**Background**

Screening laboratories stand instruments side by side and carry microplates between them by hand, also at night. They need a table-top Cartesian robot for this: a level axis along the instruments, a vertical axis, a turning wrist and a plate gripper. We expect to sell 150 a year for five years.

**Goals**

- Carry 1 kg in the gripper.
- Hold standard microplates (127.76 × 85.48 × 14.35 mm) by their long sides or by their ends.
- Serve nests along 550 mm, with the plate's underside 50 to 240 mm above the bench, and lift each plate 10 mm clear.
- Turn a plate through a full circle anywhere along the row, with the vertical axis raised.
- Pick a plate, carry it 550 mm and place it within 4 s.
- Return to a taught position within ±0.2 mm.
- Know its position at switch-on without a search move, after up to six months unplugged.
- Drop neither arm nor plate when power fails or the stop circuit opens.

**Constraints**

- 230 V mains; power supply rated at 365 W.
- Ethernet, RS-232 and a two-channel stop circuit that removes motor power.
- Fixed parts no longer than 1,100 mm. Nothing higher than 950 mm above the bench. Mass up to 25 kg.
- Bolts to the bench with M6 screws.
- Tool flange to ISO 9409-1-31.5-4-M5, with one 3 mm air tube led to the tool.
- Where a moving part closes on a fixed one, leave 25 mm for a finger (ISO 13854).
- Drips from above must not reach the guides or electronics of the fixed base.
- Parts and assembly up to €6,000 a robot; tooling up to €60,000 in all.

# The design

**From the nest row to this robot**

1. **Travel and loads.** I give the level axis X 635 mm, the vertical axis Z 229 mm and the wrist ±270°. I estimate 7.6 kg moving along X and 4.5 kg on Z, both with the 1 kg payload. Z therefore holds 4.5 × 9.81 = 44 N.

2. **Plates turn under the beam.** The plate's centre lies 129 mm from the wrist axis, so its far corner sweeps √(193² + 43²) = 198 mm. The wrist axis is only 112 mm from the beam's face. With the beam on the bench, the plate would hit the beam when low and the head when high. Moving the wrist out by another 90 mm would add tilt to the guides of X and Z. So two posts lift the beam's underside to 295 mm. They stand 86 mm behind its middle, outside the sweep.

3. **A slot sheltered from drips.** A slot in the beam's top is the shortest way out for a carriage, but it lies open to spills. Here the top is one unbroken sheet, and an 8 mm carriage plate reaches out through a 10 mm slot in the far side, under the cover's lip. A strip brush closes most of the slot.

4. **The column travels.** A fixed mast would hang to about 120 mm above the bench all the time, among the instruments. A column that moves with the wrist rises out of their way. Its rail is 370 mm long: two blocks span 92 + 34.7 mm, and 235 mm of travel with overrun makes 361.7 mm.

5. **X drive.** A ball screw would manage the 4 s cycle, but an 800 mm screw with bearings and nut costs more than a belt, and the cost aim decides. A 200 W servo of 0.64 N m turns a 20-tooth pulley of 3 mm pitch, 60 mm a turn: 0.64 × 2π / 0.06 = 67 N. That accelerates 7.6 kg at 8.8 m/s². Top speed is 1.5 m/s. The motor stays on the beam.

6. **Z drive.** The same pulley size and torque give 67 N against 44 N. A motor of half the torque would give 34 N and fail. The spring-applied brake holds 1.27 × 2π / 0.06 = 133 N. The 9 mm belt is fixed to the column at both ends and wraps the pulley between two rollers.

7. **Guides set apart, for stiffness at the plate.** X runs on two 15 mm rails 104 mm apart. If all 7.6 kg hung at the wrist axis, 192 mm from the beam's middle, the far rail would carry 75 × (192 + 52) / 104 = 176 N on two blocks, which is light for this size. On Z, 0.01 mm of give between blocks 92 mm apart becomes 0.01 × 216 / 92 = 0.023 mm in the plate's height, and 0.01 × 430 / 92 = 0.05 mm forward or back at the bottom of the travel. A single 34.7 mm block would at least double that.

8. **A hollow wrist.** A motor in line with the wrist would block the way for gripper cores and air tube. So a 50 W servo with 8:1 gearhead stands 55 mm beside a spindle of 10 mm bore and drives it by a 48:18 belt: 0.16 × 8 × 48/18 × 0.88 = 3.0 N m. Bringing 1 kg at 129 mm to 360°/s in 0.1 s takes 1 × 0.129² × 63 = 1.0 N m, which leaves 2 N m for the gripper's own inertia. More than one turn rules out a fixed stop, so a loose ring between two screw heads ends the travel at about ±275°.

9. **A ledge, so that friction doesn't carry the plate.** A pinion of 5 mm radius drives two opposed racks: 0.2 N m / 5 mm = 40 N, or 20 N a finger. Without power, springs hold each finger with 8.6 N on the long sides. At a friction of 0.5 that lifts 2 × 8.6 × 0.5 = 8.6 N, less than the payload's 9.8 N. Each rubber pad therefore has a 2 mm ledge under the plate. The hardest grip puts (30 + 15) N × 0.13 m = 5.8 N m on a finger's block, which bears 18.6 N m.

10. **Cables.** Two flat cables roll in a loop of 17.5 mm radius inside the beam. A zipper chain takes thirteen cores and the air tube from head to wrist. Gripper cores and tube pass the spindle with length to twist.

11. **Stopping and remembering.** Two relays in series cut motor power and brake supply; further relays short the X, Z and wrist windings. The X, Z and wrist encoders are absolute, kept by a lithium cell: 2,400 mAh / 0.3 mA = 8,000 h, or 11 months unplugged. A button on the head lifts the brake to free a trapped hand. Fed by the mains alone it would fail in a power cut, so a rechargeable 24 V pack hangs on the Z plate above the motor: 0.3 Ah / 0.3 A = 1 h. The junction board keeps it charged, and a diode lets it feed nothing but the button. Once a year, a press with the mains off tests it.

**How each family is made at 150 a year**

- Beam, column and posts: extruded 6063. Screw ports and nut slots come with the section; only rail seats, holes and windows are machined.
- Carriage, Z plate, motor and wrist brackets, wrist housing, gripper plates: milled 6061. The carriage's fits are cut from above, in one set-up.
- Fingers: 6 mm 6061 cut by laser, holes milled. One flat shape serves both hands.
- Beam cover, electronics tray, cable guard: laser-cut 5052, bent.
- Carriage, wrist and gripper covers: moulded ABS with 0.6° draft. The whole tooling budget is €60,000 / 750 = €80 a robot.
- End caps and ribbon parts: sintered PA12, which needs no tool for their undercuts.
- Spindle, axles and pins: turned stainless 303.
- Bought: servos, rails and blocks, belts, pulleys, bearings, chain, the 300 W and 65 W supplies, mains inlet, the brake's battery pack, the pinion's magnet.

**Order of assembly**

1. Bolt posts, saddles and feet to the beam; fit rails, blocks, brush, stops, motor and idler.
2. Fit the carriage; clamp and tension the X belt.
3. Fit out the tray on the bench and slide it in; clamp the flat cables; close the panel end, slide on the cover from the other end and close that too.
4. Dowel the Z plate with its rollers to the carriage; fit the motor, and slip the belt in edgewise while the front is open.
5. Screw the column's blocks on; fit cap and foot; tension the belt; fit board, button and battery pack; lower the cover.
6. Build the wrist on the column; snap the chain round its cables.
7. Build and try the gripper on the bench, then hang it on four screws.

For service, the cell changes from outside, the tray draws out of the beam's end, and the gripper comes off without disturbing the flange.

**Check against the brief**

- 1 kg payload: met; Z holds 44 N of its rated 67 N.
- Plates both ways: met; open ledges stand 132 mm apart, 2.1 mm clear of each end. But the ledges reach 1.5 mm below the plate, so a flat nest blocks them. The buyer must be asked whether all nests leave that room under the gripped edges; if not, the ledges must change.
- Row and heights: met; 635 mm, with the plate's underside from 35.5 to 254.5 mm.
- Full circle: met only with a limit on Z; the wrist's ±270° covers the turn. With Z at its working top a carried plate would pass only 1.15 mm under the saddles, less tolerances and give, and in the 3 mm overrun it would touch. So the controller must keep a loaded Z at least 10 mm below that top; this limit isn't in the model yet and has to be set before release. The gap is then 11.15 mm, and the plate's underside still reaches 254.5 mm, where the highest nest and the lift ask for 240 + 10 = 250 mm. Taller plates can pass only lower down.
- 4 s cycle: about 3.4 s estimated; to be tested.
- ±0.2 mm: to be tested.
- Position after six months unplugged: met; 11 months for X, Z and wrist. The gripper motor's encoder has no backup, and with it alone the fingers would have to find a stop at switch-on. So a ring magnet on the pinion's hub turns beside a sensor under the deck, which reads its angle without a battery: 28 mm of finger travel is 28 / (2π × 5) = 0.89 turn. Both sit above the pinion, since the slides close under it. How far the motor's field bends the reading is to be tested; 5° would be 0.4 mm at a finger.
- No drop: met for the arm, with a brake of 133 N against 44 N. To be tested for the plate: ledges carry it, but a stop from full X speed may shift it. Stopping 1 kg from 1.5 m/s in about 100 mm takes 1.5² / (2 × 0.1) = 11 N on average, against at most 8.6 + 0.5 × 9.8 = 13.5 N of friction along the fingers. The peak must be worked out; if it is higher, loaded X must run slower or the pads need end stops.
- Supply: met, 300 + 65 W output; the mains also feeds their losses.
- Ports and stop circuit: met; the panel has network, serial and stop sockets, and opening either stop channel cuts the 48 V.
- Length and height: met without the guard, 978 mm with the cell's cap and about 830 mm at the chain's crown.
- Mass: about 22 kg estimated without the guard; to be weighed.
- M6 mounting, tool flange, air tube: met; eight 6.6 mm holes in the feet, four M5 threads on a 31.5 mm circle, and a 3 mm tube to the gripper.
- 25 mm finger gap: missed. The turning gripper body clears the beam by 25.6 mm, but the column's foot rises past it at 3 mm, the column's cap enters the head cover with 1 mm a side, and fingers and plate close on beam and saddles. This keeps the overhang short, but it can crush a finger. The foot's edge is rounded R3, and about 66 N of peak lift remains above the unloaded weight. A guard must therefore keep hands out, with a door switch that opens both stop channels; its distance, its cost and its fit within 1,100 mm of length, 950 mm of height and 25 kg are still open.
- Drips: to be tested; the slot has a brush and no seal.
- Cost: not costed; before release, parts and assembly must be priced against €6,000 and tooling against €60,000. Belts, sintered caps, laser-cut fingers and bought drives serve it.

The model that follows doesn't have the guard yet. I hold back its release until it does, since the guard protects hands.

design.py (build123d, millimetres) builds the pieces and their assembly, and ends with product, the parts list, where each made piece names the folder of its shop programs. Its other words: bodies: what moves as one, the first standing still; joins: how the copies of a body hold; joints: a tree, each at 0 in the pose drawn; stops: copies that meet at the end of a range; loops: pins that close a linkage; couples: gears, screws, belts and cables; followers: pushed along until they touch; springs: their two ends; cables: drawn only; order: each copy with the way it comes from, and how far; show: about six seconds of the product at work; stands: false if it is held, hung or bolted down; mounted: what a wall, door or bench holds; pushed: stays until it is moved on; bends: pressed aside as the other moves; yearly: how many are made in a year; spec: the ratings, loads, sizes and flows of such a product; drives: what moves each axis; tools: tool points with their payload. Part 1 of 4:

FILE: design.py
"""Cartesian microplate robot: belt-driven X and Z, a wrist and a servo gripper."""

from math import acos, asin, cos, degrees, pi, radians, sin, sqrt, tan

from build123d import *


X_WORK, Z_WORK, WRIST_RANGE, X_OVERRUN, Z_OVERRUN = (-180, 455), (-229, 0), (-270, 270), 5, 3
X_RANGE, Z_RANGE = (X_WORK[0] - X_OVERRUN, X_WORK[1] + X_OVERRUN), (Z_WORK[0] - Z_OVERRUN, Z_WORK[1] + Z_OVERRUN)
OPEN_LEAST, OPEN_DRAWN, OPEN_MOST = 80, 103, 136  # between the finger pads; wide open, their ledges pass the ends of a plate

# Metric threads: pitch, clearance hole, counterbore; socket head and key
PITCH = {2: 0.4, 2.5: 0.45, 3: 0.5, 4: 0.7, 5: 0.8, 6: 1}
CLEAR = {2: 2.4, 2.5: 2.9, 3: 3.4, 4: 4.5, 5: 5.5, 6: 6.6}
SINK = {3: 6.2, 4: 7.8, 6: 11}
HEAD_D = {2: 3.8, 2.5: 4.5, 3: 5.5, 4: 7, 5: 8.5, 6: 10}
KEY = {2: 1.5, 2.5: 2, 3: 2.5, 4: 3, 5: 4, 6: 5}
LEAD_IN, PRESS, SLIP, RING_PRESS, PIN_PRESS = 0.5, 0.03, 0.02, 0.01, 0.02
DOWEL_D, DOWEL_L, DOWEL_PLAY, CROSS_PIN_D = 3, 8, 0.6, 2.5
DOWEL_SEAT = DOWEL_D - PIN_PRESS  # the piece that keeps an ISO 2338 m6 pin is reamed under size
SEAT_STOCK = 0.6  # what the extrusions carry on their rail seats, to be milled off
DRAFT = 0.6  # of the moulded covers
SLOPE = tan(radians(DRAFT))

# Miniature guides: rail width, height, hole pitch, screw, seat of its head; block width, length, height, holes along and across, thread depth
GUIDE_15 = (15, 10, 40, 3, 5.5, 32, 42, 16, 20, 25, 4)  # MGN15C
GUIDE_12 = (12, 8, 25, 3, 3.5, 27, 34.7, 13, 15, 20, 3.5)  # MGN12C
GUIDE_9 = (9, 6.5, 20, 3, 3, 20, 39.9, 10, 16, 15, 3)  # MGN9H, which bears 18.6 N m of yaw; the hardest grip puts on 5.8

# Servo motors: flange, flange thickness, length, pilot, bolt circle, screw, shaft diameter and length
X_MOTOR = (60, 6, 70, 50, 70, 5, 11, 30)  # 200 W
Z_MOTOR = (60, 6, 100, 50, 70, 5, 11, 20)  # 200 W, with brake and short shaft
W_MOTOR, W_GEARHEAD = (40, 5, 96, 30, 46, 4, 8, 30), 8  # 50 W, with a planetary gearhead
PILOT_H, SHAFT_FLAT, PLUG_H, SOCKETS = 2.5, 0.5, 8, (10.5, 29.5)  # the sockets of encoder and power, from the motor's rear

# Timing pulleys: teeth, pitch, outside radius, width between the flanges, bore, hub
X_PULLEY = (20, 3, 9.2, 13, 11, 20)  # HTD 3M
Z_PULLEY = (20, 3, 9.2, 10, 11, 20)  # GT3
W_PINION = (18, 3, 8.2, 10, 8, 16)  # GT3
W_WHEEL = (48, 3, 22.5, 10, 15, 26)  # GT3, without flanges
FLANGE_T, FLANGE_RISE, HUB_L, WHEEL_NOSE = 0.8, 1.8, 6, 3
BELT_T, BELT_W, GT_BELT_W, GROOVE_W = 1.2, 12, 9, 1.9  # the 9 mm GT3 belts work at up to 180 N, and run on back idlers from 19 mm

# Ball bearings: bore, outside, width, outside of the inner ring
IDLER_BEARING, ROLLER_BEARING, WRIST_BEARING = (6, 13, 5, 8.2), (5, 13, 4, 7.6), (15, 28, 7, 19.2)  # 686, 695, 6902
IDLER_SEAT, ROLLER_SEAT, WRIST_SEAT = (bearing[1] - RING_PRESS for bearing in (IDLER_BEARING, ROLLER_BEARING, WRIST_BEARING))  # M7
E_CLIP, CLIP_GROOVE_W = (4, 9, 0.7), 0.8  # DIN 6799: groove, outside, thickness

# Supports: x along the beam, y across it
FOOT_L, FOOT_W, FOOT_T, SADDLE_T, POST_SEAT, POST_SINK = 200, 80, 15, 15, 2.5, 6.5
POST_L, POST_W, POST_WALL, POST_R, POST_H = 100, 50, 3, 6, 270
POST_PORTS = [(a * (POST_W / 2 - 7), b * (POST_L / 2 - 7)) for a in (-1, 1) for b in (-1, 1)]
FOOT_BOLTS = [(x, y) for x in (-25, 25) for y in (-85, 85)]  # M6 into the bench
FOOT_PIN = (0, -85)  # 6 mm locating pin
SUPPORT_XS, SADDLE_X, SADDLE_Y, SADDLE_SINK = (-238, 558), 32, 60, 8
POST_Y = -86  # from the beam's middle: the posts stand behind all that the fingers and a plate can sweep

# X beam: x from the head as drawn, y from its middle, z from its underside
BEAM_W, BEAM_R, BEAM_MID, X_ENDS, COVER_T, SEAM = 160, 14, 28, (-290, 610), 1.5, 0.3
X_Z, X_H, X_LIP, COVER_SCREW_DROP = FOOT_T + POST_H + SADDLE_T - 2 * POST_SEAT, 110, 28, 20  # the carriage's slot is 10 high
CAP_L, CAP_WALL, CAP_SEAT, CAP_TONGUE = 36, 2.5, 6, 10
X_WALL, X_DECK, X_STRIP_T, X_STRIP_W, X_FLOOR_STRIP, SHOULDER = 4, 56, 8, 24, 11, 2.5
X_SEAT = X_DECK + 1  # two raised seats and the near rail's shoulder are milled in one set-up
X_RAIL, X_RAIL_L, X_BLOCK_X, GUIDE_H = 52, 780, 38, GUIDE_15[7]
X_BELT, X_MOTOR_X, X_IDLER_X = 25, 562, -262
X_PLATE_L, X_PLATE_T, X_PLATE_EDGE, X_NOTCH = 120, 8, 70, (45, 35)
X_PLATE_TOP = X_SEAT + GUIDE_H + X_PLATE_T
X_AXIS_H = X_PLATE_TOP - X_DECK - X_PULLEY[2]
X_PORTS = [(side * y, z) for side in (-1, 1) for y, z in ((SADDLE_Y, 6), (X_RAIL, X_DECK - X_STRIP_T / 2))]
RIBBON_W, RIBBON_T, RIBBON_CLAMP_L, RIBBON_CLAMP_T, RIBBON_SCREW = 31, 1.5, 8, 4.5, 18.5  # room for two flat cables of ten cores, each 15 wide, side by side
RIBBON_SQUEEZE = 0.3  # under the clamps
X_LANE, X_LANE_FIXED, X_LANE_MOVING, RISER_H, RISER_EDGE = -13.5, 100, 40, 10, 11  # their rolling loop
X_LANE_BEND = X_LANE_MOVING + RIBBON_CLAMP_L + X_RANGE[1] / 2  # it rolls half as far as the carriage, and is still clear of the clamp with the bumper squeezed by 8
CHANNEL_X, CHANNEL_Y, CHANNEL_W, GUARD_SINK = 6, -28, 32, 2  # their way across the carriage and out under the cover's lip
GUARD_W, GUARD_T, GUARD_BEND, GUARD_GAP, GUARD_START, GUARD_ROOF = 35, 1.5, 3.75, 2.5, 62, 28
GUARD_SCREWS = [(side * 20.5, 73) for side in (-1, 1)]
CHANNEL_D = GUARD_SINK + RIBBON_T
NOSE_R = (RISER_H + GUARD_SINK) / 2  # half a turn round the riser's slanted nose takes them from the loop into the channel
NOSE_X = CHANNEL_X + pi * (NOSE_R + RIBBON_T / 2) / sqrt(2)
HATCH_L, HATCH_YS = 60, {"head power": (-13, 36), "head signal": (-31, 30)}  # windows in the deck over the flat cables' sockets
BRACKET_T, BRACKET_EAR, BELT_OFFSET = 12, 10, 22  # the motor's flange lies BELT_OFFSET from the belt's middle
HOLDER_W, HOLDER_L, HOLDER_SLOT, HOLDER_PLAY = 16, 52, 17.5, 4
IDLER_W, IDLER_COLLAR, IDLER_STUB = 15, 2.5, 7
STOP_T, STOP_W, STOP_H, STOP_BUMPER = 25, 25, 42, 32  # the bumpers stand above the guide blocks, behind the cover's lip
STRIKER_L, STRIKER_W, STRIKER_H, STRIKER_X, STRIKER_SCREWS = 26, 25, 18, 64, (-20, -10)
STOP_SCREWS = [(x, y) for x in (-7.5, 7.5) for y in (-7.5, 7.5)]
X_BUMPER, Z_BUMPER = (25, 16, 6, 10), (12, 8, 3, 6)  # diameter, height, thread and length of the stud
CLAMP_W, CLAMP_T, CLAMP_TEETH, CLAMP_SCREWS = 26, 6, 7, [(0, -9.8), (0, 9.8)]
CLAMP_L = CLAMP_TEETH * X_PULLEY[1]
CLAMP_XS = [side * (X_NOTCH[0] - CLAMP_L / 2) for side in (-1, 1)]  # each end of the belt lies in grooves that run to the carriage's edge
BRUSH_W, BRUSH_H, BRISTLE_T, BRISTLE_L, BRUSH_RIB = 4, 5, 1.5, 17.5, 1.5  # closes the carriage's slot to 3.5 under the cover's lip
BRUSH_L = X_ENDS[1] - X_ENDS[0] - 2 * CAP_TONGUE
EARTH_HOLE, EARTH_HOLE_D, BEAM_EARTH_SPOTS, COVER_EARTH_X = (580, 30), 12, ((588, 45), (572, 45)), 594  # earth leads of beam and cover
CELL_D, CELL_L, CELL_AT, CELL_CAP_D, CELL_CAP_L = 14.5, 50.5, (-22, 78), 16, 6  # size AA, in the panel cap
CELL_HOLDER_D, CELL_HOLDER_L, CELL_HOLDER_FLAT = 20, 58, 9.2  # a flat on its thread keeps the holder from turning

# Electronics tray: y runs into the beam from the origin under the panel's inner face
TRAY_W, TRAY_L, TRAY_T, TRAY_FLANGE, TRAY_RELIEF, PANEL_H, STANDOFF_H = 150, 600, 1.5, 18, 8, 48, 8
TRAY_SCREWS = [(side * SADDLE_Y, TRAY_L - 12) for side in (-1, 1)]
BOARD_T, BOARD_R, BOARD_SCREW_HOLE, SPACER_H, CLINCH_HOLE = 1.6, 2, 3.2, 5, 5.4
CONTROLLER_W, CONTROLLER_L, CONTROLLER_AT = 88, 340, (-24, 172)
CONTROLLER_HOLES = [(x, y) for x in (-39.5, 39.5) for y in (-143, -45, 38, 122)]
CONTROLLER_PLUGS = {"48 V": (36.5, -19.5), "24 V": (28, -33), "x motor": (-25, 164), "head power": (13, 112), "x encoder": (-27, -58), "head signal": (22, -58), "cell": (6, -72)}
PLUG_PITCH = {"PH": 2, "XH": 2.5, "VH": 3.96, "XT30": 5}
PANEL_PORTS = {"network": (-57.5, 17, 15), "serial": (-31, 32, 14), "stop": (3, 31, 11)}  # middle, width, height above the board
PORT_PEGS = {"network": (11.4, 7.8), "serial": (25, 7.5), "stop": (16.7, 2.7)}  # the sockets' two pegs: apart, from the board's edge
INLET_W, INLET_H, INLET_L, INLET_AT = 47.5, 27.5, 42, (46, 20)  # IEC 60320 C14
SUPPLY_48, SUPPLY_24, TERMINAL_H = (62, 220, 31, -17, 485), (55, 194, 26, 43, 472), 16  # width, length, height, place
EARTH_STUDS = [(60, 80), (60, 320), (44, 320), (-63, 400)]  # one lead each: from the inlet, to either supply, to the beam
JUNCTION_W, JUNCTION_H, JUNCTION_SPOT = 38, 88, (-33, 66.5)  # upright beside the Z motor, so low that the cover, lifted as far as the chain lets it, bares every plug
JUNCTION_HOLES = [(-11, -39.5), (11, -39.5), (0, 39.5)]
JUNCTION_PLUGS = {"head power": (-13, -13.5), "z motor": (-1, -23.4), "wrist motor": (-1, 0.36), "head signal": (-13, 20), "chain": (-1, 21.3), "z encoder": (12, 14.5), "button": (12, 29.5), "reserve": (16, 2)}

# Z head: x from its middle, y from the cover's rear face, z from the cover's lower edge
HEAD_Z = X_Z + X_H + 2
SHELL_W, SHELL_D, SHELL_H, SHELL_R, SHELL_T = 118, 108, 220, 16, 2.5
EAR_D, EAR_H, EAR_BLEND, SKIRT_H, WINDOW_W, WINDOW_H = 125, 167, 3, 46, 78, 171
NOTCH_X, NOTCH_H, NOTCH_R, NOTCH_MOUTH_R = (-24.5, 16.5), 61, 2.5, 1
SHELL_SCREW_Y, SHELL_SCREW_ZS, PILLAR_LS = 106.5, (8, 103), (9, 8)
SHELL_DATUM = SHELL_SCREW_ZS[1]  # the cover has its sizes at this height
BUTTON_AT, BUTTON_D, BUTTON_WINDOW = (-53.5, 81, 134), 16, 24  # brake release and motor power lamp, behind a window in the cover's left side
BUTTON_BRACKET_W, BUTTON_BRACKET_T, BUTTON_BRACKET_BEND, BUTTON_SCREWS = 26, 3, 3.75, (8, 20)
RESERVE, RESERVE_SPOT = (34, 55, 45, 12, 3), (18.5, 155)  # the brake's battery pack: width, length, height, its lug's length and thickness; place of its top
RESERVE_SCREWS = [(x, 7) for x in (-10, 10)]
PLATE_W, PLATE_T, PLATE_Y, LEG_T, LEG_X, TONGUE_T, TONGUE_TOP = 97, 16, 120, 10, 26, 5, 168
PLATE_FOOT = X_Z + X_PLATE_TOP - HEAD_Z
LEG_SCREWS = [(side * x, PLATE_Y - LEG_T / 2) for side in (-1, 1) for x in (30.5, 43.5)]
LEG_DOWELS = [(side * 37, PLATE_Y - LEG_T / 2) for side in (-1, 1)]
Z_MOTOR_X, Z_MOTOR_Z, Z_BLOCK_Z, Z_POCKET, Z_BELT_Y, Z_BELT_X = 18.5, 62, 46, 8, 118.5, -18.5
ROLLER_D, ROLLER_W, ROLLER_Z, ROLLER_STUB, ROLLER_COLLAR, ROLLER_RIB = 24, 11, 15, 6, 0.5, 2
ROLLER_STACK, ROLLER_BORE = 2 * ROLLER_BEARING[2] + ROLLER_RIB, ROLLER_BEARING[1] - 2
ROLLER_X = Z_BELT_X + ROLLER_D / 2
ROLLER_MOUTH, CLIP_WAY = 21.5, 6.1  # room to slide the E-clip into its groove from the side
Z_BUMPER_AT, Z_PILOT_DEPTH, Z_LEDGE = (20, 116), 3, 1.5
NOTCH_T, NOTCH_BEND, NOTCH_TOP, NOTCH_FLOOR, NOTCH_CUT = 3, 3.75, 58.5, 18, (-8.5, 39)
NOTCH_SCREWS = [(x, 10.5) for x in (-22, 22)]
FITTING_AT, FITTING_THREAD, TIE_W, TIE_ZS = (-16.5, 30.3), 6, 13, (28.3, 31.3)

# Column
COLUMN_W, COLUMN_D, COLUMN_Y, COLUMN_TOP, COLUMN_R = 76, 17, 126, 358.5, 3
COLUMN_FOOT = PLATE_FOOT - X_PLATE_T - Z_BUMPER[1] - Z_RANGE[1]
COLUMN_L = COLUMN_TOP - COLUMN_FOOT
PLATE_TOP = COLUMN_TOP + Z_RANGE[0] - Z_BUMPER[1]
RECESS_W, RECESS_D, SLOT_X, SLOT_W, SLOT_LIP, SLOT_ROOM, SLOT_D = 50, 7.5, 19.5, 3.3, 1.8, 6.2, 5.8
Z_SEAT, Z_SHOULDER = 7, 1.5  # the rail's milled seat and shoulder
COLUMN_PORTS = [(x, 12) for x in (-31, 31)]
Z_RAIL_L, Z_RAIL_MID = 370, 176.5  # it reaches into the cap, and keeps both blocks with either bumper squeezed
HAT_H, HAT_OVERHANG, HAT_POCKET, HAT_EDGE, HAT_SEAM, SHOE_T, SHOE_EDGE = 23.5, 15, 20.5, 1, 0.4, 8.5, 3
HAT_RELIEF = (GUIDE_12[5] / 2 + 1, -8.5)  # the upper block enters the cap's pocket while the bumper is squeezed
# Each end of the Z belt lies in a toothed jaw: x across the belt from its middle, y along it
JAW_X, JAW_L, JAW_T, JAW_HEEL, JAW_REBATE, JAW_TEETH = (-5.5, 14), 20, 5, 11, (3, 1.6), 6
JAW_SCREWS = [(8, y) for y in (-4.5, 4.5)]
JAW_BACK = Z_BELT_X - BELT_T - JAW_T
ANCHOR_T, ANCHOR_DROP = 4, 1
TENSIONER_T, TENSIONER_BASE, TENSIONER_GAP, TENSIONER_LIP = 4.5, 15, 7.5, 0.9
TENSIONER_AT = (Z_BELT_X - 1, Z_BELT_Y - COLUMN_Y)
MOUNT_X, MOUNT_PITCH = 26, 10.5  # wrist housing and bracket each sit on four screws and two dowels in the column's front
FRONT_Y = COLUMN_Y + COLUMN_D

# Cable chain, zipper type 07.16: the heading of each link from the notch to the wrist
LINK_PITCH, LINK_W, LINK_H, LINK_INSIDE, LINK_PIN, LINK_WALL, LINK_BEND = 20, 22.5, 15, 16, 5, 1.5, (-4, 42)
LID_ENDS, LID_HEAD, LID_SEAM, CROSSBAR_START = (-4, 15.2), (9.4, 10.3), 0.35, 5.5  # the zipper lid's head: half its width, and where it starts
CHAIN_START, CHAIN_SEAT, CHAIN_SCREW = (-8, 64), 8.2, (4, 17)
CORES = [1.5] * 3 + [0.8] * 10  # of the black ribbon: wrist motor, then five each for its encoder and for the gripper
HEADINGS = [0] * 12 + [6, 15, 23, 31, 46, 54, 71, 81, 86, 102, 121, 144, 165] + [180] * 10
FREE_LINKS, CROWN = range(8, 25), 18
PIVOTS = [(CHAIN_START[0] + LINK_PITCH * sum(sin(radians(h)) for h in HEADINGS[:k]),
           CHAIN_START[1] + LINK_PITCH * sum(cos(radians(h)) for h in HEADINGS[:k])) for k in range(len(HEADINGS) + 1)]
CHAIN_Y = PIVOTS[-1][0] - FRONT_Y

# Wrist: y from the column's front
RIM_Z, RIM_H, RIM_D, RIM_R, RIM_EDGE, INLAY_T, INLAY_INSET = 189, 8, 47, 28, 6, 1.5, 7
RIM_SCREWS = [(x, 14) for x in (-23, 23)]
CONE_SLOPE, CONE_D, CONE_T, CONE_GAP, CONE_EDGE = 0.3, 107, 2.5, 0.2, 1
WRIST_FOOT = COLUMN_FOOT - SHOE_T
CONE_H = RIM_Z - WRIST_FOOT
WRIST_Y, WRIST_MOTOR_Y, UPRIGHT_T, UPRIGHT_H, BOSS_H, SHELF_T, FLOOR_T = 77, 22, 9, 48, 22, 6, 4  # the gripper's corners pass the beam at 25 (ISO 13854)
HOUSING_MOUNT_Z, BRACKET_MOUNT_Z, CONE_SCREW = 31.5, -35, (72, 8)
LUG_H, EAR_L, EAR_X, SPIGOT_H = CONE_SCREW[1] + 4, 20, COLUMN_W / 2 - CONE_T - 0.7, 2
SHELF_SCREWS = [(x, UPRIGHT_T / 2) for x in (-31, 31)]
W_BELT_Z = BOSS_H + WHEEL_NOSE + W_WHEEL[3] / 2
TOOL_D, TOOL_T, TOOL_RECESS, TOOL_CIRCLE, TOOL_SCREW, TOOL_PIN, TOOL_GAP = 40, 6, 20, 31.5, 5, 5, 1  # tool flange to ISO 9409-1-31.5-4-M5
SPINDLE_L, SPINDLE_BORE, SPINDLE_THREAD, SPINDLE_FLAT_W = 56, 10, 8, 4.5
TOOL_SCREWS = [(TOOL_CIRCLE / 2 * cos(radians(a)), TOOL_CIRCLE / 2 * sin(radians(a))) for a in range(45, 360, 90)]
RING_D, RING_PLAY, RING_T, RING_LUG_R, RING_LUG_ANGLE, PEG_R, PEG_ANGLE = 47, 0.5, 6, 30, 73, 27, 45  # the wrist's stop
PEG = (PEG_R * cos(radians(PEG_ANGLE)), PEG_R * sin(radians(PEG_ANGLE)))
RING_TURN = 180 - RING_LUG_ANGLE / 2 - degrees(asin(HEAD_D[3] / 2 / PEG_R))

# Gripper: origin on the wrist axis at the tool flange; its deck has the pinion as origin
GRIP_W, GRIP_Y, GRIP_R, GRIP_WALL, GRIP_PLATE_T, PINION_Y, CABLE_HOLE, GRIP_FITTING_Z = 132, (-28, 59.5), 6, 2, 4, 22, 12, -17
GRIP_POST_D, GRIP_POST_L, GRIP_POST_SEAT, GRIP_POST_THREAD = 8, 38, 1.5, 9
GRIP_POSTS = [(x, y) for x in (-55, 55) for y in (-40, 0)]
GRIP_RAIL, GRIP_RAIL_L, SLIDE_SHUT, DECK_LEDGE = (26, 23), 70, 12, (2.5, 1)
SLIDE_X, SLIDE_TRAVEL = SLIDE_SHUT + (OPEN_DRAWN - OPEN_LEAST) / 2, (OPEN_MOST - OPEN_LEAST) / 2
MODULE, PINION_TEETH, PINION_W, PINION_HUB, PINION_BORE, BACKLASH = 0.5, 20, 4.5, (8, 6), 4, 0.05
PINION_R = MODULE * PINION_TEETH / 2
RACK_X, RACK_T, RACK_D, RACK_TEETH = (-45, 16), 5, 5.5, 23
RACK_SCREWS = [(x, 2.7) for x in (-6, 12)]
STOP_PIN_D, STOP_PIN_L, STOP_PIN_Y = 4, 16, 7.5
STOP_PINS = [(SLIDE_SHUT + RACK_X[0] - STOP_PIN_D / 2, STOP_PIN_Y), (SLIDE_SHUT + SLIDE_TRAVEL + RACK_X[1] + STOP_PIN_D / 2, STOP_PIN_Y)]
SLIDE_XS, SLIDE_PAD_T, SLIDE_LIP, SLIDE_STEP, SLIDE_H, SLIDE_POST, SLIDE_POST_W = (-11.5, 22), 3.5, 2, 9, 19.5, (-10, 18), 8
SLIDE_CORNER = 2.5  # wide open, the slide stands in a round corner of the cover
FINGER_SCREWS, FINGER_DOWELS = (-2, 8), (-7, 15)
FINGER_T, FINGER_W, FINGER_TIP, FINGER_L, PAD_T, PAD_L, PAD_Y = 6, 20, 12, 153, 3, 88, 107  # pads longer than a plate is wide square it as they close
PAD_LEDGE, PAD_LIP, PAD_LIP_T = 2, 3, 1.5  # a ledge under the plate, and a lip over the finger
SPRING_POST_X, SPRING_POST_L, SPRING_PIN_X, SPRING_DROP, SPRING_D, SPRING_WIRE = -56, 24.5, 19, 8.7, 9, 0.9
SPRING_POST_D, SPRING_POST_THREAD, SPRING_PIN_D, SPRING_PIN_STUB, HOOK_GROOVE = 6, 7.5, 3, 2.5, (0.6, 1.1)
SPRING_START = SPRING_POST_X - SPRING_POST_D / 2 + HOOK_GROOVE[0] - SPRING_WIRE / 2  # the middle of the wire, behind the post
SPRING_L = SLIDE_X + SPRING_PIN_X + SPRING_PIN_D / 2 - HOOK_GROOVE[0] + SPRING_WIRE / 2 - SPRING_START
GEAR_MOTOR_D, GEAR_MOTOR_L, GEAR_MOTOR_PILOT, GEAR_MOTOR_SCREW = 32, 28, 12, 11
GRIP_BOARD_W, GRIP_BOARD_H, GRIP_BOARD_Y = 82, 29, -32.5
GRIP_BOARD_HOLES = [(x, 0) for x in (-36.5, 36.5)]
GRIP_BOARD_PLUGS = {"link": (1, 9), "motor": (21, 9), "sensor": (33, 9)}
SENSOR_BOARD, SENSOR_SPOT, SENSOR_LEAD, SENSOR_LEAD_HOLE, MAGNET_T = (52, 7), (4, -8.5), (18, -8.5), 5, 3  # reads the pinion's angle from a magnet on its hub
SENSOR_HOLES = [(x, 0) for x in (-22, 22)]  # outside the motor, which stands on the deck's other face

UP, DOWN, LEFT, RIGHT, NEAR, FAR = (0, 0, 1), (0, 0, -1), (-1, 0, 0), (1, 0, 0), (0, -1, 0), (0, 1, 0)
CUT, SIDES = Mode.SUBTRACT, (-1, 1)
STANDING = (Align.CENTER, Align.CENTER, Align.MIN)


# ---- Features ----

def seat(point, way):
    """The place at a point whose z runs along a way."""
    return Plane(origin=point, z_dir=way).location


def block(x0, x1, y0, y1, z0, z1, mode=Mode.ADD):
    with Locations(((x0 + x1) / 2, (y0 + y1) / 2, (z0 + z1) / 2)):
        Box(abs(x1 - x0), abs(y1 - y0), abs(z1 - z0), mode=mode)


def rods(points, way, d, length, mode=Mode.ADD):
    with Locations(*[seat(p, way) for p in points]):
        Cylinder(d / 2, length, align=STANDING, mode=mode)


def holes(points, way, d, depth):
    rods(points, way, d, depth, CUT)


def tapped(points, way, m, depth):
    """Blind threads, drilled three pitches deeper."""
    holes(points, way, m, depth)
    holes(points, way, m - PITCH[m], depth + 3 * PITCH[m])


def counterbored(points, way, m, depth, sink):
    holes(points, way, CLEAR[m], depth)
    holes(points, way, SINK[m], sink)


def countersunk(points, way, m, depth):
    """For the head of an ISO 10642 screw."""
    holes(points, way, CLEAR[m], depth)
    with Locations(*[seat(p, way) for p in points]):
        Cone(1.12 * m, m / 2, 0.62 * m, align=STANDING, mode=CUT)


def bore(points, way, d, depth, lead=LEAD_IN):
    """A seat with a lead-in at its mouth."""
    holes(points, way, d, depth)
    with Locations(*[seat(p, way) for p in points]):
        Cone(d / 2 + lead, d / 2, lead, align=STANDING, mode=CUT)


def dowel_slot(point, way, depth):
    """Takes the second dowel of a pair that lies along x, so that their distance may scatter"""
    with BuildSketch(mode=Mode.PRIVATE) as slot:
        SlotCenterToCenter(DOWEL_PLAY, DOWEL_D + SLIP)
    extrude(Plane(origin=point, x_dir=RIGHT, z_dir=way) * slot.sketch, amount=depth, dir=way, mode=CUT)


def rect(x0, x1, y0, y1, r=0, mode=Mode.ADD):
    with Locations(((x0 + x1) / 2, (y0 + y1) / 2)):
        if r:
            RectangleRounded(abs(x1 - x0), abs(y1 - y0), r, mode=mode)
        else:
            Rectangle(abs(x1 - x0), abs(y1 - y0), mode=mode)


def outline(*corners, mode=Mode.ADD):
    """A closed outline through corners (x, y) or (x, y, radius)."""
    with BuildSketch(mode=Mode.PRIVATE) as sketch:
        area = sum(a[0] * b[1] - b[0] * a[1] for a, b in zip(corners, corners[1:] + corners[:1]))
        Polygon(*[c[:2] for c in (corners if area > 0 else corners[::-1])], align=None)
        for c in corners:
            if len(c) > 2 and c[2]:
                fillet(sketch.vertices().sort_by_distance((c[0], c[1], 0))[0], c[2])
    add(sketch.sketch, mode=mode)


def both_sides(*corners):
    """The corners of a right half, and their mirror image."""
    return (*corners, *[(-c[0], *c[1:]) for c in reversed(corners)])


def turned(*profile):
    """A body of revolution about z from points (radius, z)."""
    with BuildSketch(Plane.XZ, mode=Mode.PRIVATE) as half:
        outline(*profile)
    revolve(half.sketch, Axis.Z)


def bent(thickness, radius, *path):
    """The section of bent sheet whose middle runs along a path of square corners."""
    with BuildSketch(mode=Mode.PRIVATE) as section:
        points = [Vector(*p) for p in path]
        ways = [(b - a).normalized() for a, b in zip(points, points[1:])]
        normals = [Vector(-w.Y, w.X) for w in ways]
        shifts = [normals[0], *[a + b for a, b in zip(normals, normals[1:])], normals[-1]]
        turns = [0, *[round(a.cross(b).Z) for a, b in zip(ways, ways[1:])], 0]
        edges = [[(*tuple(p + s * side * thickness / 2)[:2], t and radius + thickness * (t != side)) for p, s, t in zip(points, shifts, turns)] for side in SIDES]
        outline(*edges[0], *reversed(edges[1]))
    add(section.sketch)


def rounded_box(x0, x1, y0, y1, z0, z1, r, square):
    """A box with all edges rounded but those of the faces that look the ways in square."""
    with BuildPart(mode=Mode.PRIVATE) as box:
        block(x0, x1, y0, y1, z0, z1)
        sharp = [e for way in square for e in box.faces().sort_by(Axis((0, 0, 0), way))[-1].edges()]
        fillet([e for e in box.edges() if e not in sharp], r)
    return box.part


def rail_holes(guide, length):
    count = int((length - 10) // guide[2]) + 1
    return [(k - (count - 1) / 2) * guide[2] for k in range(count)]


def block_holes(guide):
    return [(a * guide[8] / 2, b * guide[9] / 2) for a in SIDES for b in SIDES]


def motor_bolts(motor):
    """Four bolts on a 60 mm flange, two across the corners of a 40 mm one."""
    r = motor[4] / 2 / sqrt(2)
    return [(a * r, b * r) for a in SIDES for b in SIDES if motor[0] > 40 or a == b]


def at(z, points, x=0, y=0):
    return [(x + p[0], y + p[1], z) for p in points]


X_RAIL_MID, X_BRACKET, X_EAR = sum(X_RANGE) / 2, X_BELT - BELT_OFFSET + BRACKET_T / 2, X_MOTOR[0] / 2 + 7
X_STOPS = [side * (STRIKER_X + X_BUMPER[1] + STOP_T / 2) + end for side, end in zip(SIDES, X_RANGE)]  # on the far rail's line, which the head's weight lies nearest to
X_RAIL_SCREWS = [(X_RAIL_MID + x, side * X_RAIL) for side in SIDES for x in rail_holes(GUIDE_15, X_RAIL_L)]
X_FITTINGS = [(x + side * d, X_BRACKET) for x, d in ((X_MOTOR_X, X_EAR), (X_IDLER_X, HOLDER_SLOT)) for side in SIDES]
X_STOP_SCREWS = [(stop + x, X_RAIL + y) for stop in X_STOPS for x, y in STOP_SCREWS]
HATCH_XS = {name: X_ENDS[0] + CONTROLLER_AT[1] + CONTROLLER_PLUGS[name][1] for name in HATCH_YS}
X_BLOCKS = [(a * X_BLOCK_X, b * X_RAIL) for a in SIDES for b in SIDES]
X_BLOCK_SCREWS = [(x + along, y + across) for x, y in X_BLOCKS for along, across in block_holes(GUIDE_15)]
SADDLE_SCREWS = [(a * SADDLE_X, b * SADDLE_Y) for a in SIDES for b in SIDES]
RIBBON_SCREWS = [(0, side * RIBBON_SCREW) for side in SIDES]
Z_RAIL_SCREWS = [Z_RAIL_MID - COLUMN_TOP + z for z in rail_holes(GUIDE_12, Z_RAIL_L)]
Z_BLOCK_SCREWS = [(across, side * Z_BLOCK_Z + along) for side in SIDES for along, across in block_holes(GUIDE_12)]
ANCHOR_SCREWS = [(Z_BELT_Y - COLUMN_Y + x, JAW_L / 2 + y) for x, y in JAW_SCREWS]
MOUNT_ZS = (WRIST_FOOT + HOUSING_MOUNT_Z - COLUMN_TOP, RIM_Z + BRACKET_MOUNT_Z - COLUMN_TOP)
BLOCK_SINK, Z_BLOCK_SINK, HAT_SINK, RIM_SINK, TENSIONER_SINK = 3.5, 3.1, 5, 5, 4.5


# ---- Supports and X axis ----

def post_plate(y0, y1, thickness):
    """Its seat locates the post, which is screwed on from the other face."""
    with BuildPart() as plate:
        with BuildSketch():
            rect(-FOOT_W / 2, FOOT_W / 2, y0, y1, 10)
        extrude(amount=thickness)
        with BuildSketch(Plane.XY.offset(thickness)):
            RectangleRounded(POST_W + 0.5, POST_L + 0.5, POST_R + 0.25)
        extrude(amount=-POST_SEAT, mode=CUT)
        counterbored(at(0, POST_PORTS), UP, 6, thickness, POST_SINK)
    return plate.part


def make_foot():
    """Bench plate"""
    with BuildPart() as foot:
        add(post_plate(-FOOT_L / 2, FOOT_L / 2, FOOT_T))
        holes(at(0, FOOT_BOLTS), UP, CLEAR[6], FOOT_T)
        holes(at(0, [FOOT_PIN]), UP, 6, FOOT_T)
    return foot.part


def make_saddle():
    """Reaches out from a post under the beam, with its screws sunk, since a carried plate passes under it; the origin is over the post"""
    with BuildPart() as saddle:
        add(post_plate(POST_Y - SADDLE_Y - 10, POST_L / 2 + 6, SADDLE_T))
        counterbored(at(SADDLE_T, SADDLE_SCREWS, 0, POST_Y), DOWN, 6, SADDLE_T, SADDLE_SINK)
    return saddle.part


def post_section():
    """A box with a screw port in each corner."""
    x, y, corner = POST_W / 2 - POST_WALL, POST_L / 2 - POST_WALL, 10
    with BuildSketch() as section:
        RectangleRounded(POST_W, POST_L, POST_R)
        quarter = ((x - corner, y, 1), (x - corner, y - corner, 4), (x, y - corner, 1))
        outline(*both_sides(*quarter, *[(u, -v, r) for u, v, r in reversed(quarter)]), mode=CUT)
        with Locations(*POST_PORTS):
            Circle((6 - PITCH[6]) / 2, mode=CUT)
    return section.sketch


def make_post():
    """Extruded leg"""
    with BuildPart() as post:
        extrude(post_section(), amount=POST_H)
        holes(at(0, POST_PORTS), UP, 6, 20)
        holes(at(POST_H, POST_PORTS), DOWN, 6, 20)
    return post.part


def x_beam_section(stock=0):
    """A closed bay for the electronics under a deck with thick strips for the screws; the far wall is low, to let the carriage out"""
    half, inside, under, strip = BEAM_W / 2, BEAM_W / 2 - X_WALL, X_DECK - X_WALL, X_DECK - X_STRIP_T
    high, low, datum, level = X_H - X_LIP - 0.5, X_SEAT + GUIDE_H - 1, GUIDE_15[0] / 2 - X_RAIL - stock, X_SEAT + stock
    inner, outer, groove, rib = X_RAIL - X_STRIP_W / 2, X_RAIL + X_STRIP_W / 2, inside - BRUSH_W - 0.2, X_DECK + BRUSH_H - 1
    with BuildSketch() as section:
        outline((-half, 0, 3), (half, 0, 3), (half, low, 0.5), (inside, low, 0.5), (inside, X_DECK, 0.5),
                (groove, X_DECK, 0.5), (groove, rib, 0.5), (groove - BRUSH_RIB, rib, 0.5), (groove - BRUSH_RIB, X_DECK, 1),  # a groove for the brush
                (outer, X_DECK), (outer, level), (inner, level), (inner, X_DECK),
                (-inner, X_DECK, 0.5), (-inner, X_SEAT + SHOULDER, 0.5), (datum, X_SEAT + SHOULDER), (datum, level), (-X_RAIL - 9, level), (-X_RAIL - 9, X_DECK),
                (-inside, X_DECK, 1), (-inside, high, 0.5), (-half, high, 0.5))
        with BuildSketch(mode=CUT):
            outline(*both_sides((SADDLE_Y - 8, X_WALL, 1), (SADDLE_Y - 8, X_FLOOR_STRIP, 1), (SADDLE_Y + 8, X_FLOOR_STRIP, 1), (SADDLE_Y + 8, X_WALL, 1),
                                (inside, X_WALL, 1), (inside, under, 1), (outer, under, 1), (outer, strip, 1), (inner, strip, 1), (inner, under, 1)))
            outline(*[(X_BRACKET + y, z, 1) for y, z in both_sides((7, strip), (7, under + 2))], mode=CUT)
    return section.sketch


def make_x_beam():
    """Extruded base of the X axis."""
    window, flange, through = X_MOTOR[0] / 2 + 2.5, X_BELT - BELT_OFFSET, X_SEAT - X_DECK + X_STRIP_T
    with BuildPart() as beam:
        extrude(Plane.YZ.offset(X_ENDS[0]) * x_beam_section(), amount=X_ENDS[1] - X_ENDS[0], dir=RIGHT)
        with BuildSketch(Plane.XY.offset(X_SEAT + SHOULDER)):  # the motor's window and the two hatches
            rect(X_MOTOR_X - window, X_MOTOR_X + window, flange - X_MOTOR[2] - 2, flange + BRACKET_T + 4, 4.5)
            for name, x in HATCH_XS.items():
                rect(x - HATCH_L / 2, x + HATCH_L / 2, *HATCH_YS[name], 8)
        extrude(amount=-through - SHOULDER, mode=CUT)
        holes(at(X_SEAT, X_RAIL_SCREWS), DOWN, 3, through)
        holes(at(X_SEAT, X_STOP_SCREWS), DOWN, 5, through)
        holes(at(X_SEAT, BEAM_EARTH_SPOTS), DOWN, 4, through)  # on the bare seat, which is masked from the coat
        holes(at(X_DECK, RIBBON_SCREWS, X_LANE_FIXED, X_LANE), DOWN, 3, X_STRIP_T)
        holes(at(X_DECK, [EARTH_HOLE]), DOWN, EARTH_HOLE_D, X_WALL)
        holes(at(X_DECK, X_FITTINGS), DOWN, 4, X_STRIP_T)
        holes([p for x in SUPPORT_XS for p in at(0, SADDLE_SCREWS, x)], UP, 6, X_FLOOR_STRIP)
        holes([(X_ENDS[0] + y, x, 0) for x, y in TRAY_SCREWS], UP, CLEAR[4], X_FLOOR_STRIP)
        for end, way in zip(X_ENDS, (RIGHT, LEFT)):
            tapped([(end, y, z) for y, z in X_PORTS], way, 4, 12)
    return beam.part


COVER_PATH = both_sides(((BEAM_W - COVER_T) / 2, -X_LIP), ((BEAM_W - COVER_T) / 2, -COVER_T / 2))


def make_x_cover():
    """Folded lid of the beam, which slides off lengthwise; the origin is the middle of its top."""
    length = X_ENDS[1] - X_ENDS[0]
    with BuildPart() as cover:
        with BuildSketch(Plane.YZ):
            bent(COVER_T, BEAM_R - COVER_T, *COVER_PATH)
        extrude(amount=length / 2 - SEAM, both=True)
        holes([(side * (length - CAP_TONGUE) / 2, -BEAM_W / 2, -COVER_SCREW_DROP) for side in SIDES], FAR, CLEAR[3], BEAM_W)
        holes([(COVER_EARTH_X - sum(X_ENDS) / 2, BEAM_W / 2, -COVER_SCREW_DROP)], NEAR, 4, COVER_T)  # for the earth stud, with a masked spot inside
    return cover.part


def hollow_cap():
    """Stands out toward +y from the beam's end, with a tongue that carries the cover."""
    half, inner, drop = BEAM_W / 2, BEAM_W / 2 - COVER_T - 0.3, X_H - COVER_SCREW_DROP
    with BuildPart() as cap:
        add(rounded_box(-half, half, 0, CAP_L, 0, X_H, BEAM_R, (NEAR, DOWN)))
        add(rounded_box(CAP_WALL - half, half - CAP_WALL, 0, CAP_L - CAP_WALL, CAP_WALL, X_H - CAP_WALL, BEAM_R - CAP_WALL, (NEAR, DOWN)), mode=CUT)
        with BuildSketch(Plane.XZ.offset(-4)):  # tongue
            top = X_H - COVER_T - 0.3
            outline(*both_sides((inner, drop - 5), (inner, top, BEAM_R - COVER_T - 0.3)))
            outline(*both_sides((inner - 7, drop - 5), (inner - 7, drop + 5), (inner - CAP_WALL, drop + 5), (inner - CAP_WALL, top - CAP_WALL, 9.7)), mode=CUT)
        extrude(amount=CAP_TONGUE + 4)
        for side in SIDES:  # pads with threaded inserts
            rods([(side * inner, -CAP_TONGUE / 2, drop)], (side, 0, 0), 8, 0.3)
            holes([(side * (half - COVER_T), -CAP_TONGUE / 2, drop)], (-side, 0, 0), 4, 8)
        rods([(x, 0, z) for x, z in X_PORTS], FAR, 11, CAP_L - 1)  # screw bosses
    return cap.part


def cap_screw_holes():
    counterbored([(x, CAP_L, z) for x, z in X_PORTS], NEAR, 4, CAP_L, CAP_L - CAP_SEAT)


def make_end_cap():
    """With air slots for the supplies"""
    with BuildPart() as cap:
        add(hollow_cap())
        with BuildSketch(Plane.XZ.offset(-CAP_L)):
            with Locations((0, X_DECK / 2)), GridLocations(8, 0, 11, 1):
                SlotOverall(34, 3.5, rotation=90)
        extrude(amount=CAP_WALL, mode=CUT)
        cap_screw_holes()
    return cap.part


def make_panel_cap():
    """With a roofed well that opens on the connector panel, and the backup cell's holder over it"""
    low, high = X_FLOOR_STRIP + 1.5, X_DECK - X_STRIP_T - 2
    with BuildPart() as cap:
        add(hollow_cap())
        with BuildSketch(Plane.XY.offset(high)):
            outline(*both_sides((BEAM_W / 2 - 1, 0), (BEAM_W / 2 - 1, CAP_L - 1, BEAM_R - 1)))
        extrude(amount=2)
        block(-TRAY_W / 2 - 0.5, TRAY_W / 2 + 0.5, 0, TRAY_T, X_FLOOR_STRIP - 0.3, X_FLOOR_STRIP + PANEL_H + 0.5, CUT)
        with BuildSketch(Plane.XZ.offset(-CAP_L)):
            rect(-73, 73, low, high, 3)
        extrude(amount=CAP_L, mode=CUT)
        with BuildSketch(seat((CELL_AT[0], CAP_L, CELL_AT[1]), FAR)):
            Circle(CELL_HOLDER_D / 2 + 0.2)
            rect(CELL_HOLDER_FLAT + 0.2, CELL_HOLDER_D, -CELL_HOLDER_D, CELL_HOLDER_D, mode=CUT)
        extrude(amount=-CAP_WALL, mode=CUT)
        cap_screw_holes()
    return cap.part


TRAY_PATH = ((TRAY_L, TRAY_T / 2), (-TRAY_T / 2, TRAY_T / 2), (-TRAY_T / 2, PANEL_H))


def make_electronics_tray():
    """Slides into the X beam; its turned-up end is the connector panel, two flanges stiffen it, and two screws hold its far end"""
    board_top, floor, edge = STANDOFF_H + BOARD_T, TRAY_W / 2 - 2 * TRAY_T, (TRAY_W - TRAY_T) / 2
    with BuildPart() as tray:
        with BuildSketch(Plane.YZ):
            bent(TRAY_T, TRAY_T, *TRAY_PATH)
        extrude(amount=TRAY_W / 2, both=True)
        for side in SIDES:
            block(side * floor, side * TRAY_W, TRAY_RELIEF - 3, TRAY_L, 0, TRAY_T, CUT)
        with BuildSketch(Plane.XZ.offset(-TRAY_RELIEF)):
            bent(TRAY_T, TRAY_T, (-edge, TRAY_FLANGE), (-edge, TRAY_T / 2), (edge, TRAY_T / 2), (edge, TRAY_FLANGE))
        extrude(amount=TRAY_RELIEF - TRAY_L)
        with BuildSketch(Plane.XZ):
            for x, width, height in PANEL_PORTS.values():
                rect(x - width / 2, x + width / 2, board_top - 0.5, board_top + height, 1)
            with Locations(INLET_AT):
                RectangleRounded(INLET_W, INLET_H, 1)
        extrude(amount=TRAY_T, mode=CUT)
        holes([(x, 0, z - X_FLOOR_STRIP) for x, z in X_PORTS if z > X_FLOOR_STRIP], NEAR, CLEAR[4], TRAY_T)
        holes(at(0, CONTROLLER_HOLES, *CONTROLLER_AT), UP, 4.2, TRAY_T)
        holes(at(0, EARTH_STUDS), UP, 4, TRAY_T)
        holes(at(0, TRAY_SCREWS), UP, CLINCH_HOLE, TRAY_T)
        holes([p for s in (SUPPLY_48, SUPPLY_24) for p in at(0, supply_screws(s), *s[3:])], UP, CLEAR[3], TRAY_T)
    return tray.part


def supply_screws(supply):
    return [(0, side * (supply[1] / 2 - 20)) for side in SIDES]


def bare_board(width, length, screws):
    with BuildPart() as board:
        with BuildSketch():
            RectangleRounded(width, length, BOARD_R)
        extrude(amount=BOARD_T)
        holes(at(0, screws), UP, BOARD_SCREW_HOLE, BOARD_T)
    return board.part


def make_controller_board():
    """Processor, servo drives, stop relays and ports"""
    pegs = [(PANEL_PORTS[port][0] - CONTROLLER_AT[0] + side * apart / 2, inset - CONTROLLER_L / 2) for port, (apart, inset) in PORT_PEGS.items() for side in SIDES]
    return bare_board(CONTROLLER_W, CONTROLLER_L, CONTROLLER_HOLES + pegs)

def make_junction_board():
    """Takes the Z axis off the flat cable and passes the rest on to the chain"""
    return bare_board(JUNCTION_W, JUNCTION_H, JUNCTION_HOLES)


def make_gripper_board():
    """Drive of the gripper's motor, on a serial link"""
    return bare_board(GRIP_BOARD_W, GRIP_BOARD_H, GRIP_BOARD_HOLES)


def make_sensor_board():
    """Lies under the gripper's deck, with its angle sensor beside the pinion's magnet"""
    return bare_board(*SENSOR_BOARD, SENSOR_HOLES)


def make_motor_bracket():
    """Hangs by its ears in the deck's window; the origin is the motor's axis on its flange"""
    half, ear, deck = X_MOTOR[0] / 2 + 1.5, X_EAR + 5.5, -X_AXIS_H
    with BuildPart() as bracket:
        with BuildSketch():
            outline(*both_sides((half, -half, 4), (half, deck), (ear, deck), (ear, deck + BRACKET_EAR, 1), (half, deck + BRACKET_EAR, 2.1), (half, half, 4)))
            with Locations(*[(side * (half + 1.4), deck - 1.4) for side in SIDES]):
                Circle(2.2, mode=CUT)  # corner relief
        extrude(amount=-BRACKET_T)
        bore([(0, 0, 0)], DOWN, X_MOTOR[3], BRACKET_T)
        holes(at(0, motor_bolts(X_MOTOR)), DOWN, X_MOTOR[5], BRACKET_T)
        holes([(side * X_EAR, deck + BRACKET_EAR, -BRACKET_T / 2) for side in SIDES], NEAR, CLEAR[4], BRACKET_EAR)
    return bracket.part


def make_idler_holder():
    """Slides in its slots to tension the belt"""
    with BuildPart() as holder:
        with BuildSketch(Plane.XZ):
            outline(*both_sides((HOLDER_L / 2, 0), (HOLDER_L / 2, BRACKET_EAR, 1), (HOLDER_W / 2, BRACKET_EAR, 2.1), (HOLDER_W / 2, X_AXIS_H + 8, 6)))
        extrude(amount=-BRACKET_T)
        bore([(0, BRACKET_T, X_AXIS_H)], NEAR, IDLER_STUB, BRACKET_T, 0.3)
        with BuildSketch():
            with Locations(*[(side * HOLDER_SLOT, BRACKET_T / 2) for side in SIDES]):
                SlotCenterToCenter(HOLDER_PLAY, CLEAR[4])
        extrude(amount=BRACKET_EAR, mode=CUT)
    return holder.part


def axle_profile(stub, stub_l, collar, collar_l, journal, journal_l):
    """Pressed in up to its collar at z = 0; an E-clip keeps the bearings on."""
    s, j, clip = (stub + PRESS) / 2, (journal - 0.01) / 2, collar_l + journal_l
    groove, groove_w, end = E_CLIP[0], CLIP_GROOVE_W, clip + CLIP_GROOVE_W + 1
    return [(0, end), (j - 0.3, end), (j, end - 0.3), (j, clip + groove_w), (groove / 2, clip + groove_w), (groove / 2, clip), (j, clip), (j, collar_l),
            (collar / 2, collar_l), (collar / 2, 0), (s, 0), (s, 0.5 - stub_l), (s - 0.3, -stub_l), (0, -stub_l)]


IDLER_AXLE = (IDLER_STUB, BRACKET_T - 1, IDLER_BEARING[3], IDLER_COLLAR, IDLER_BEARING[0], IDLER_W)
ROLLER_AXLE = (ROLLER_STUB, 7, ROLLER_BEARING[3], ROLLER_COLLAR, ROLLER_BEARING[0], ROLLER_STACK)


def make_idler_axle():
    with BuildPart() as axle:
        turned(*axle_profile(*IDLER_AXLE))
    return axle.part


def make_stop_block():
    """Carries a bumper at the end of a rail"""
    with BuildPart() as stop:
        block(-STOP_T / 2, STOP_T / 2, -STOP_W / 2, STOP_W / 2, 0, STOP_H)
        holes(at(0, STOP_SCREWS), UP, CLEAR[5], STOP_H)
        tapped([(STOP_T / 2, 0, STOP_BUMPER)], LEFT, X_BUMPER[2], X_BUMPER[3] + 2)
    return stop.part


def make_striker():
    """Stands on the carriage and meets a bumper with its face, x = 0"""
    with BuildPart() as striker:
        block(-STRIKER_L, 0, -STRIKER_W / 2, STRIKER_W / 2, 0, STRIKER_H)
        holes([(x, 0, 0) for x in STRIKER_SCREWS], UP, CLEAR[5], STRIKER_H)
    return striker.part


def make_belt_clamp():
    """Holds one end of the belt down in the carriage's grooves"""
    with BuildPart() as clamp:
        with BuildSketch():
            RectangleRounded(CLAMP_L, CLAMP_W, 2)
        extrude(amount=CLAMP_T)
        block(-CLAMP_L / 2, CLAMP_L / 2, -BELT_W / 2 - 0.3, BELT_W / 2 + 0.3, 0, BELT_T, CUT)
        holes(at(0, CLAMP_SCREWS), UP, CLEAR[3], CLAMP_T)
    return clamp.part


def ribbon_bar(height):
    with BuildPart() as bar:
        with BuildSketch():
            RectangleRounded(RIBBON_CLAMP_L, 2 * RIBBON_SCREW + 8, 2)
        extrude(amount=height)
        holes(at(0, RIBBON_SCREWS), UP, CLEAR[3], height)
    return bar.part


def make_ribbon_clamp():
    """Bridge that grips the flat cables, which run along x"""
    with BuildPart() as clamp:
        add(ribbon_bar(RIBBON_CLAMP_T))
        block(-RIBBON_CLAMP_L / 2, RIBBON_CLAMP_L / 2, -RIBBON_W / 2, RIBBON_W / 2, 0, RIBBON_T - RIBBON_SQUEEZE, CUT)
    return clamp.part


def make_ribbon_riser():
    """Widens the flat cables' loop to R17.5. They then wrap its round nose, which lies at 45 degrees, and leave under it at a right angle, bent only across their thickness"""
    left, right = (CHANNEL_X - X_LANE_MOVING + side * RIBBON_W / 2 for side in SIDES)
    near, far = -RIBBON_W / 2, RISER_EDGE - X_LANE
    with BuildPart() as riser:
        with BuildSketch(Plane((NOSE_X - X_LANE_MOVING, 0, RISER_H - NOSE_R), x_dir=(1, 1, 0), z_dir=(1, -1, 0))):
            Circle(NOSE_R)
            rect(0, 2 * RIBBON_W, -NOSE_R, NOSE_R)
        extrude(amount=2 * RIBBON_W, both=True)
        block(left, RIBBON_CLAMP_L / 2 - 2, near, far, -GUARD_SINK, RISER_H, Mode.INTERSECT)
        block(right, RIBBON_CLAMP_L, near, far, -GUARD_SINK, 0, CUT)  # what is left below is a tongue, which holds the cables down in the channel
        add(ribbon_bar(RISER_H))
        holes(at(0, RIBBON_SCREWS), UP, CLEAR[3], RISER_H)
    return riser.part


GUARD_Y, GUARD_H = (BEAM_W + GUARD_T) / 2 + GUARD_GAP, X_H + 1.5 - X_PLATE_TOP + GUARD_SINK
GUARD_PATH = ((GUARD_START, GUARD_T / 2), (GUARD_Y, GUARD_T / 2), (GUARD_Y, GUARD_H + GUARD_T / 2), (GUARD_Y - GUARD_ROOF, GUARD_H + GUARD_T / 2))


def guard_ears(play=0):
    (_, y), (x, _) = GUARD_SCREWS
    rect(-x - 4.5 - play, x + 4.5 + play, y - 4 - play, y + 4 + play, 3 + play)


def make_cable_guard():
    """Clamps the flat cables in the carriage's channel and leads them round the X cover's lip and over its top, so that they never meet it"""
    with BuildPart() as guard:
        with BuildSketch(Plane.YZ):
            bent(GUARD_T, GUARD_BEND, *GUARD_PATH)
        extrude(amount=GUARD_W / 2, both=True)
        with BuildSketch():
            guard_ears()
        extrude(amount=GUARD_T)
        holes(at(0, GUARD_SCREWS), UP, CLEAR[3], GUARD_T)
    return guard.part


def make_x_carriage():
    """Lies on four blocks; its wing reaches out under the cover's far lip and carries the head"""
    half, wing, tip, (waist, notch) = X_PLATE_L / 2, PLATE_W / 2, PLATE_Y - BEAM_MID, X_NOTCH
    with BuildPart() as plate:
        with BuildSketch():
            outline(*both_sides((half, -X_PLATE_EDGE, 3), (half, -notch, 3), (waist, -notch, 3.2), (waist, notch, 3.2), (half, notch, 3), (half, X_PLATE_EDGE, 3), (wing, X_PLATE_EDGE, 6.5), (wing, tip, 2)))
            rect(JAW_BACK - 1, Z_BELT_X + TENSIONER_T + 1, tip - 10, tip + 10, 3.2, CUT)  # the Z belt and its tensioner pass here
        extrude(amount=X_PLATE_T)
        with BuildSketch(Plane.XY.offset(X_PLATE_T)):  # grooves for the belt's teeth
            with Locations(*[(x, X_BELT) for x in CLAMP_XS]), GridLocations(X_PULLEY[1], 0, CLAMP_TEETH, 1):
                SlotOverall(BELT_W + 2, GROOVE_W, rotation=90)
        extrude(amount=-BELT_T, mode=CUT)
        with BuildSketch(Plane.XY.offset(X_PLATE_T)):  # the flat cables pass between the belt's ends
            rect(CHANNEL_X - CHANNEL_W / 2, CHANNEL_X + CHANNEL_W / 2, CHANNEL_Y, GUARD_Y + 2, 3.2)
        extrude(amount=-CHANNEL_D, mode=CUT)
        with BuildSketch(Plane(origin=(CHANNEL_X, 0, X_PLATE_T))):  # seat of the guard
            rect(-GUARD_W / 2 - 0.5, GUARD_W / 2 + 0.5, GUARD_START - 4, GUARD_Y + 2, 3.2)
            guard_ears(0.5)
        extrude(amount=-GUARD_SINK, mode=CUT)
        counterbored(at(X_PLATE_T, X_BLOCK_SCREWS), DOWN, 3, X_PLATE_T, BLOCK_SINK)
        holes(at(0, LEG_SCREWS, 0, -BEAM_MID), UP, CLEAR[4], X_PLATE_T)
        first, second = at(X_PLATE_T, LEG_DOWELS, 0, -BEAM_MID)
        bore([first], DOWN, DOWEL_D, X_PLATE_T, 0.3)
        dowel_slot(second, DOWN, X_PLATE_T)
        holes([p for x in CLAMP_XS for p in at(0, CLAMP_SCREWS, x, X_BELT)], UP, 3, X_PLATE_T)
        holes(at(0, RIBBON_SCREWS, X_LANE_MOVING, X_LANE) + at(0, [Z_BUMPER_AT], 0, -BEAM_MID) + at(0, GUARD_SCREWS, CHANNEL_X), UP, 3, X_PLATE_T)
        holes([(side * (STRIKER_X + x), X_RAIL, 0) for side in SIDES for x in STRIKER_SCREWS], UP, 5, X_PLATE_T)
    return plate.part


# ---- Z head ----

def make_z_plate():
    """Carries the Z motor behind, blocks and rollers in front; the origin is on the front face, level with the motor's axis"""
    half, back, room = PLATE_W / 2, -PLATE_T, ROLLER_Z + ROLLER_D / 2 + 1.5
    foot, arch, top, crown = (z - Z_MOTOR_Z for z in (PLATE_FOOT, 3, PLATE_TOP, TONGUE_TOP))
    with BuildPart() as plate:
        with BuildSketch(Plane.XZ):
            outline(*both_sides((LEG_X, arch, 4.2), (LEG_X, foot), (half, foot), (half, top, 2), (37, top, 4.2), (37, crown, 4)))
        extrude(amount=PLATE_T)
        block(-half, half, back + TONGUE_T, 0, top, crown, CUT)  # the cap passes in front
        block(-half, half, back, -LEG_T, foot, arch, CUT)  # the legs go down beside the beam
        for low, high in ((arch, -room - 1), (room + 1, top)):  # shoulders for the blocks
            block(GUIDE_12[5] / 2, GUIDE_12[5] / 2 + 4, 0, Z_LEDGE, low, high)
        with BuildSketch(Plane.XZ):  # room for belt, rollers and pulley
            pulley = Z_MOTOR_X + Z_PULLEY[2] + 5
            outline((-LEG_X, arch - 10), (-15, arch - 10), (-15, -room), (pulley, -room, 12), (pulley, room, 12), (-15, room), (-15, top + 10), (-LEG_X, top + 10))
        extrude(amount=Z_POCKET, mode=CUT)
        bore([(Z_MOTOR_X, back, 0)], FAR, Z_MOTOR[3], Z_PILOT_DEPTH)
        holes([(Z_MOTOR_X, back, 0)], FAR, 2 * (Z_PULLEY[2] + FLANGE_RISE + 1), PLATE_T)
        holes([(Z_MOTOR_X + x, back, z) for x, z in motor_bolts(Z_MOTOR)], FAR, Z_MOTOR[5], PLATE_T)
        bore([(ROLLER_X, -Z_POCKET, side * ROLLER_Z) for side in SIDES], NEAR, ROLLER_STUB, PLATE_T, 0.3)
        counterbored([(x, back, z) for x, z in Z_BLOCK_SCREWS], FAR, 3, PLATE_T, Z_BLOCK_SINK)
        holes([(JUNCTION_SPOT[0] + x, back, JUNCTION_SPOT[1] - Z_MOTOR_Z + z) for x, z in JUNCTION_HOLES], FAR, 3, PLATE_T)
        holes([(-x, back, BUTTON_AT[2] - Z_MOTOR_Z) for x in BUTTON_SCREWS], FAR, 3, TONGUE_T)
        holes([(RESERVE_SPOT[0] + x, back, RESERVE_SPOT[1] - Z_MOTOR_Z + z) for x, z in RESERVE_SCREWS], FAR, 3, TONGUE_T)
        holes([(x, back, z - Z_MOTOR_Z) for x, z in NOTCH_SCREWS], FAR, 3, PLATE_T)
        tapped([(x, y - PLATE_Y, foot) for x, y in LEG_SCREWS], UP, 4, 10)
        holes(at(foot, LEG_DOWELS, 0, -PLATE_Y), UP, DOWEL_SEAT, DOWEL_L / 2 + 1)
        tapped([(Z_BUMPER_AT[0], Z_BUMPER_AT[1] - PLATE_Y, top)], DOWN, 3, 7.5)
        for side in SIDES:
            tapped([(side * half, SHELL_SCREW_Y - PLATE_Y, z - Z_MOTOR_Z) for z in SHELL_SCREW_ZS], (-side, 0, 0), 3, 8)
    return plate.part


def roller_profile():
    inside, outside, mouth, rib, floor, width = ROLLER_SEAT / 2, ROLLER_D / 2, ROLLER_MOUTH / 2, ROLLER_BORE / 2, ROLLER_STACK, ROLLER_BEARING[2]
    return [(outside - 0.3, ROLLER_W), (outside, ROLLER_W - 0.3), (outside, 0), (inside + 0.3, 0), (inside, 0.3), (inside, width), (rib, width),
            (rib, floor - width), (inside, floor - width), (inside, floor - 0.3), (inside + 0.3, floor), (mouth, floor), (mouth, ROLLER_W)]
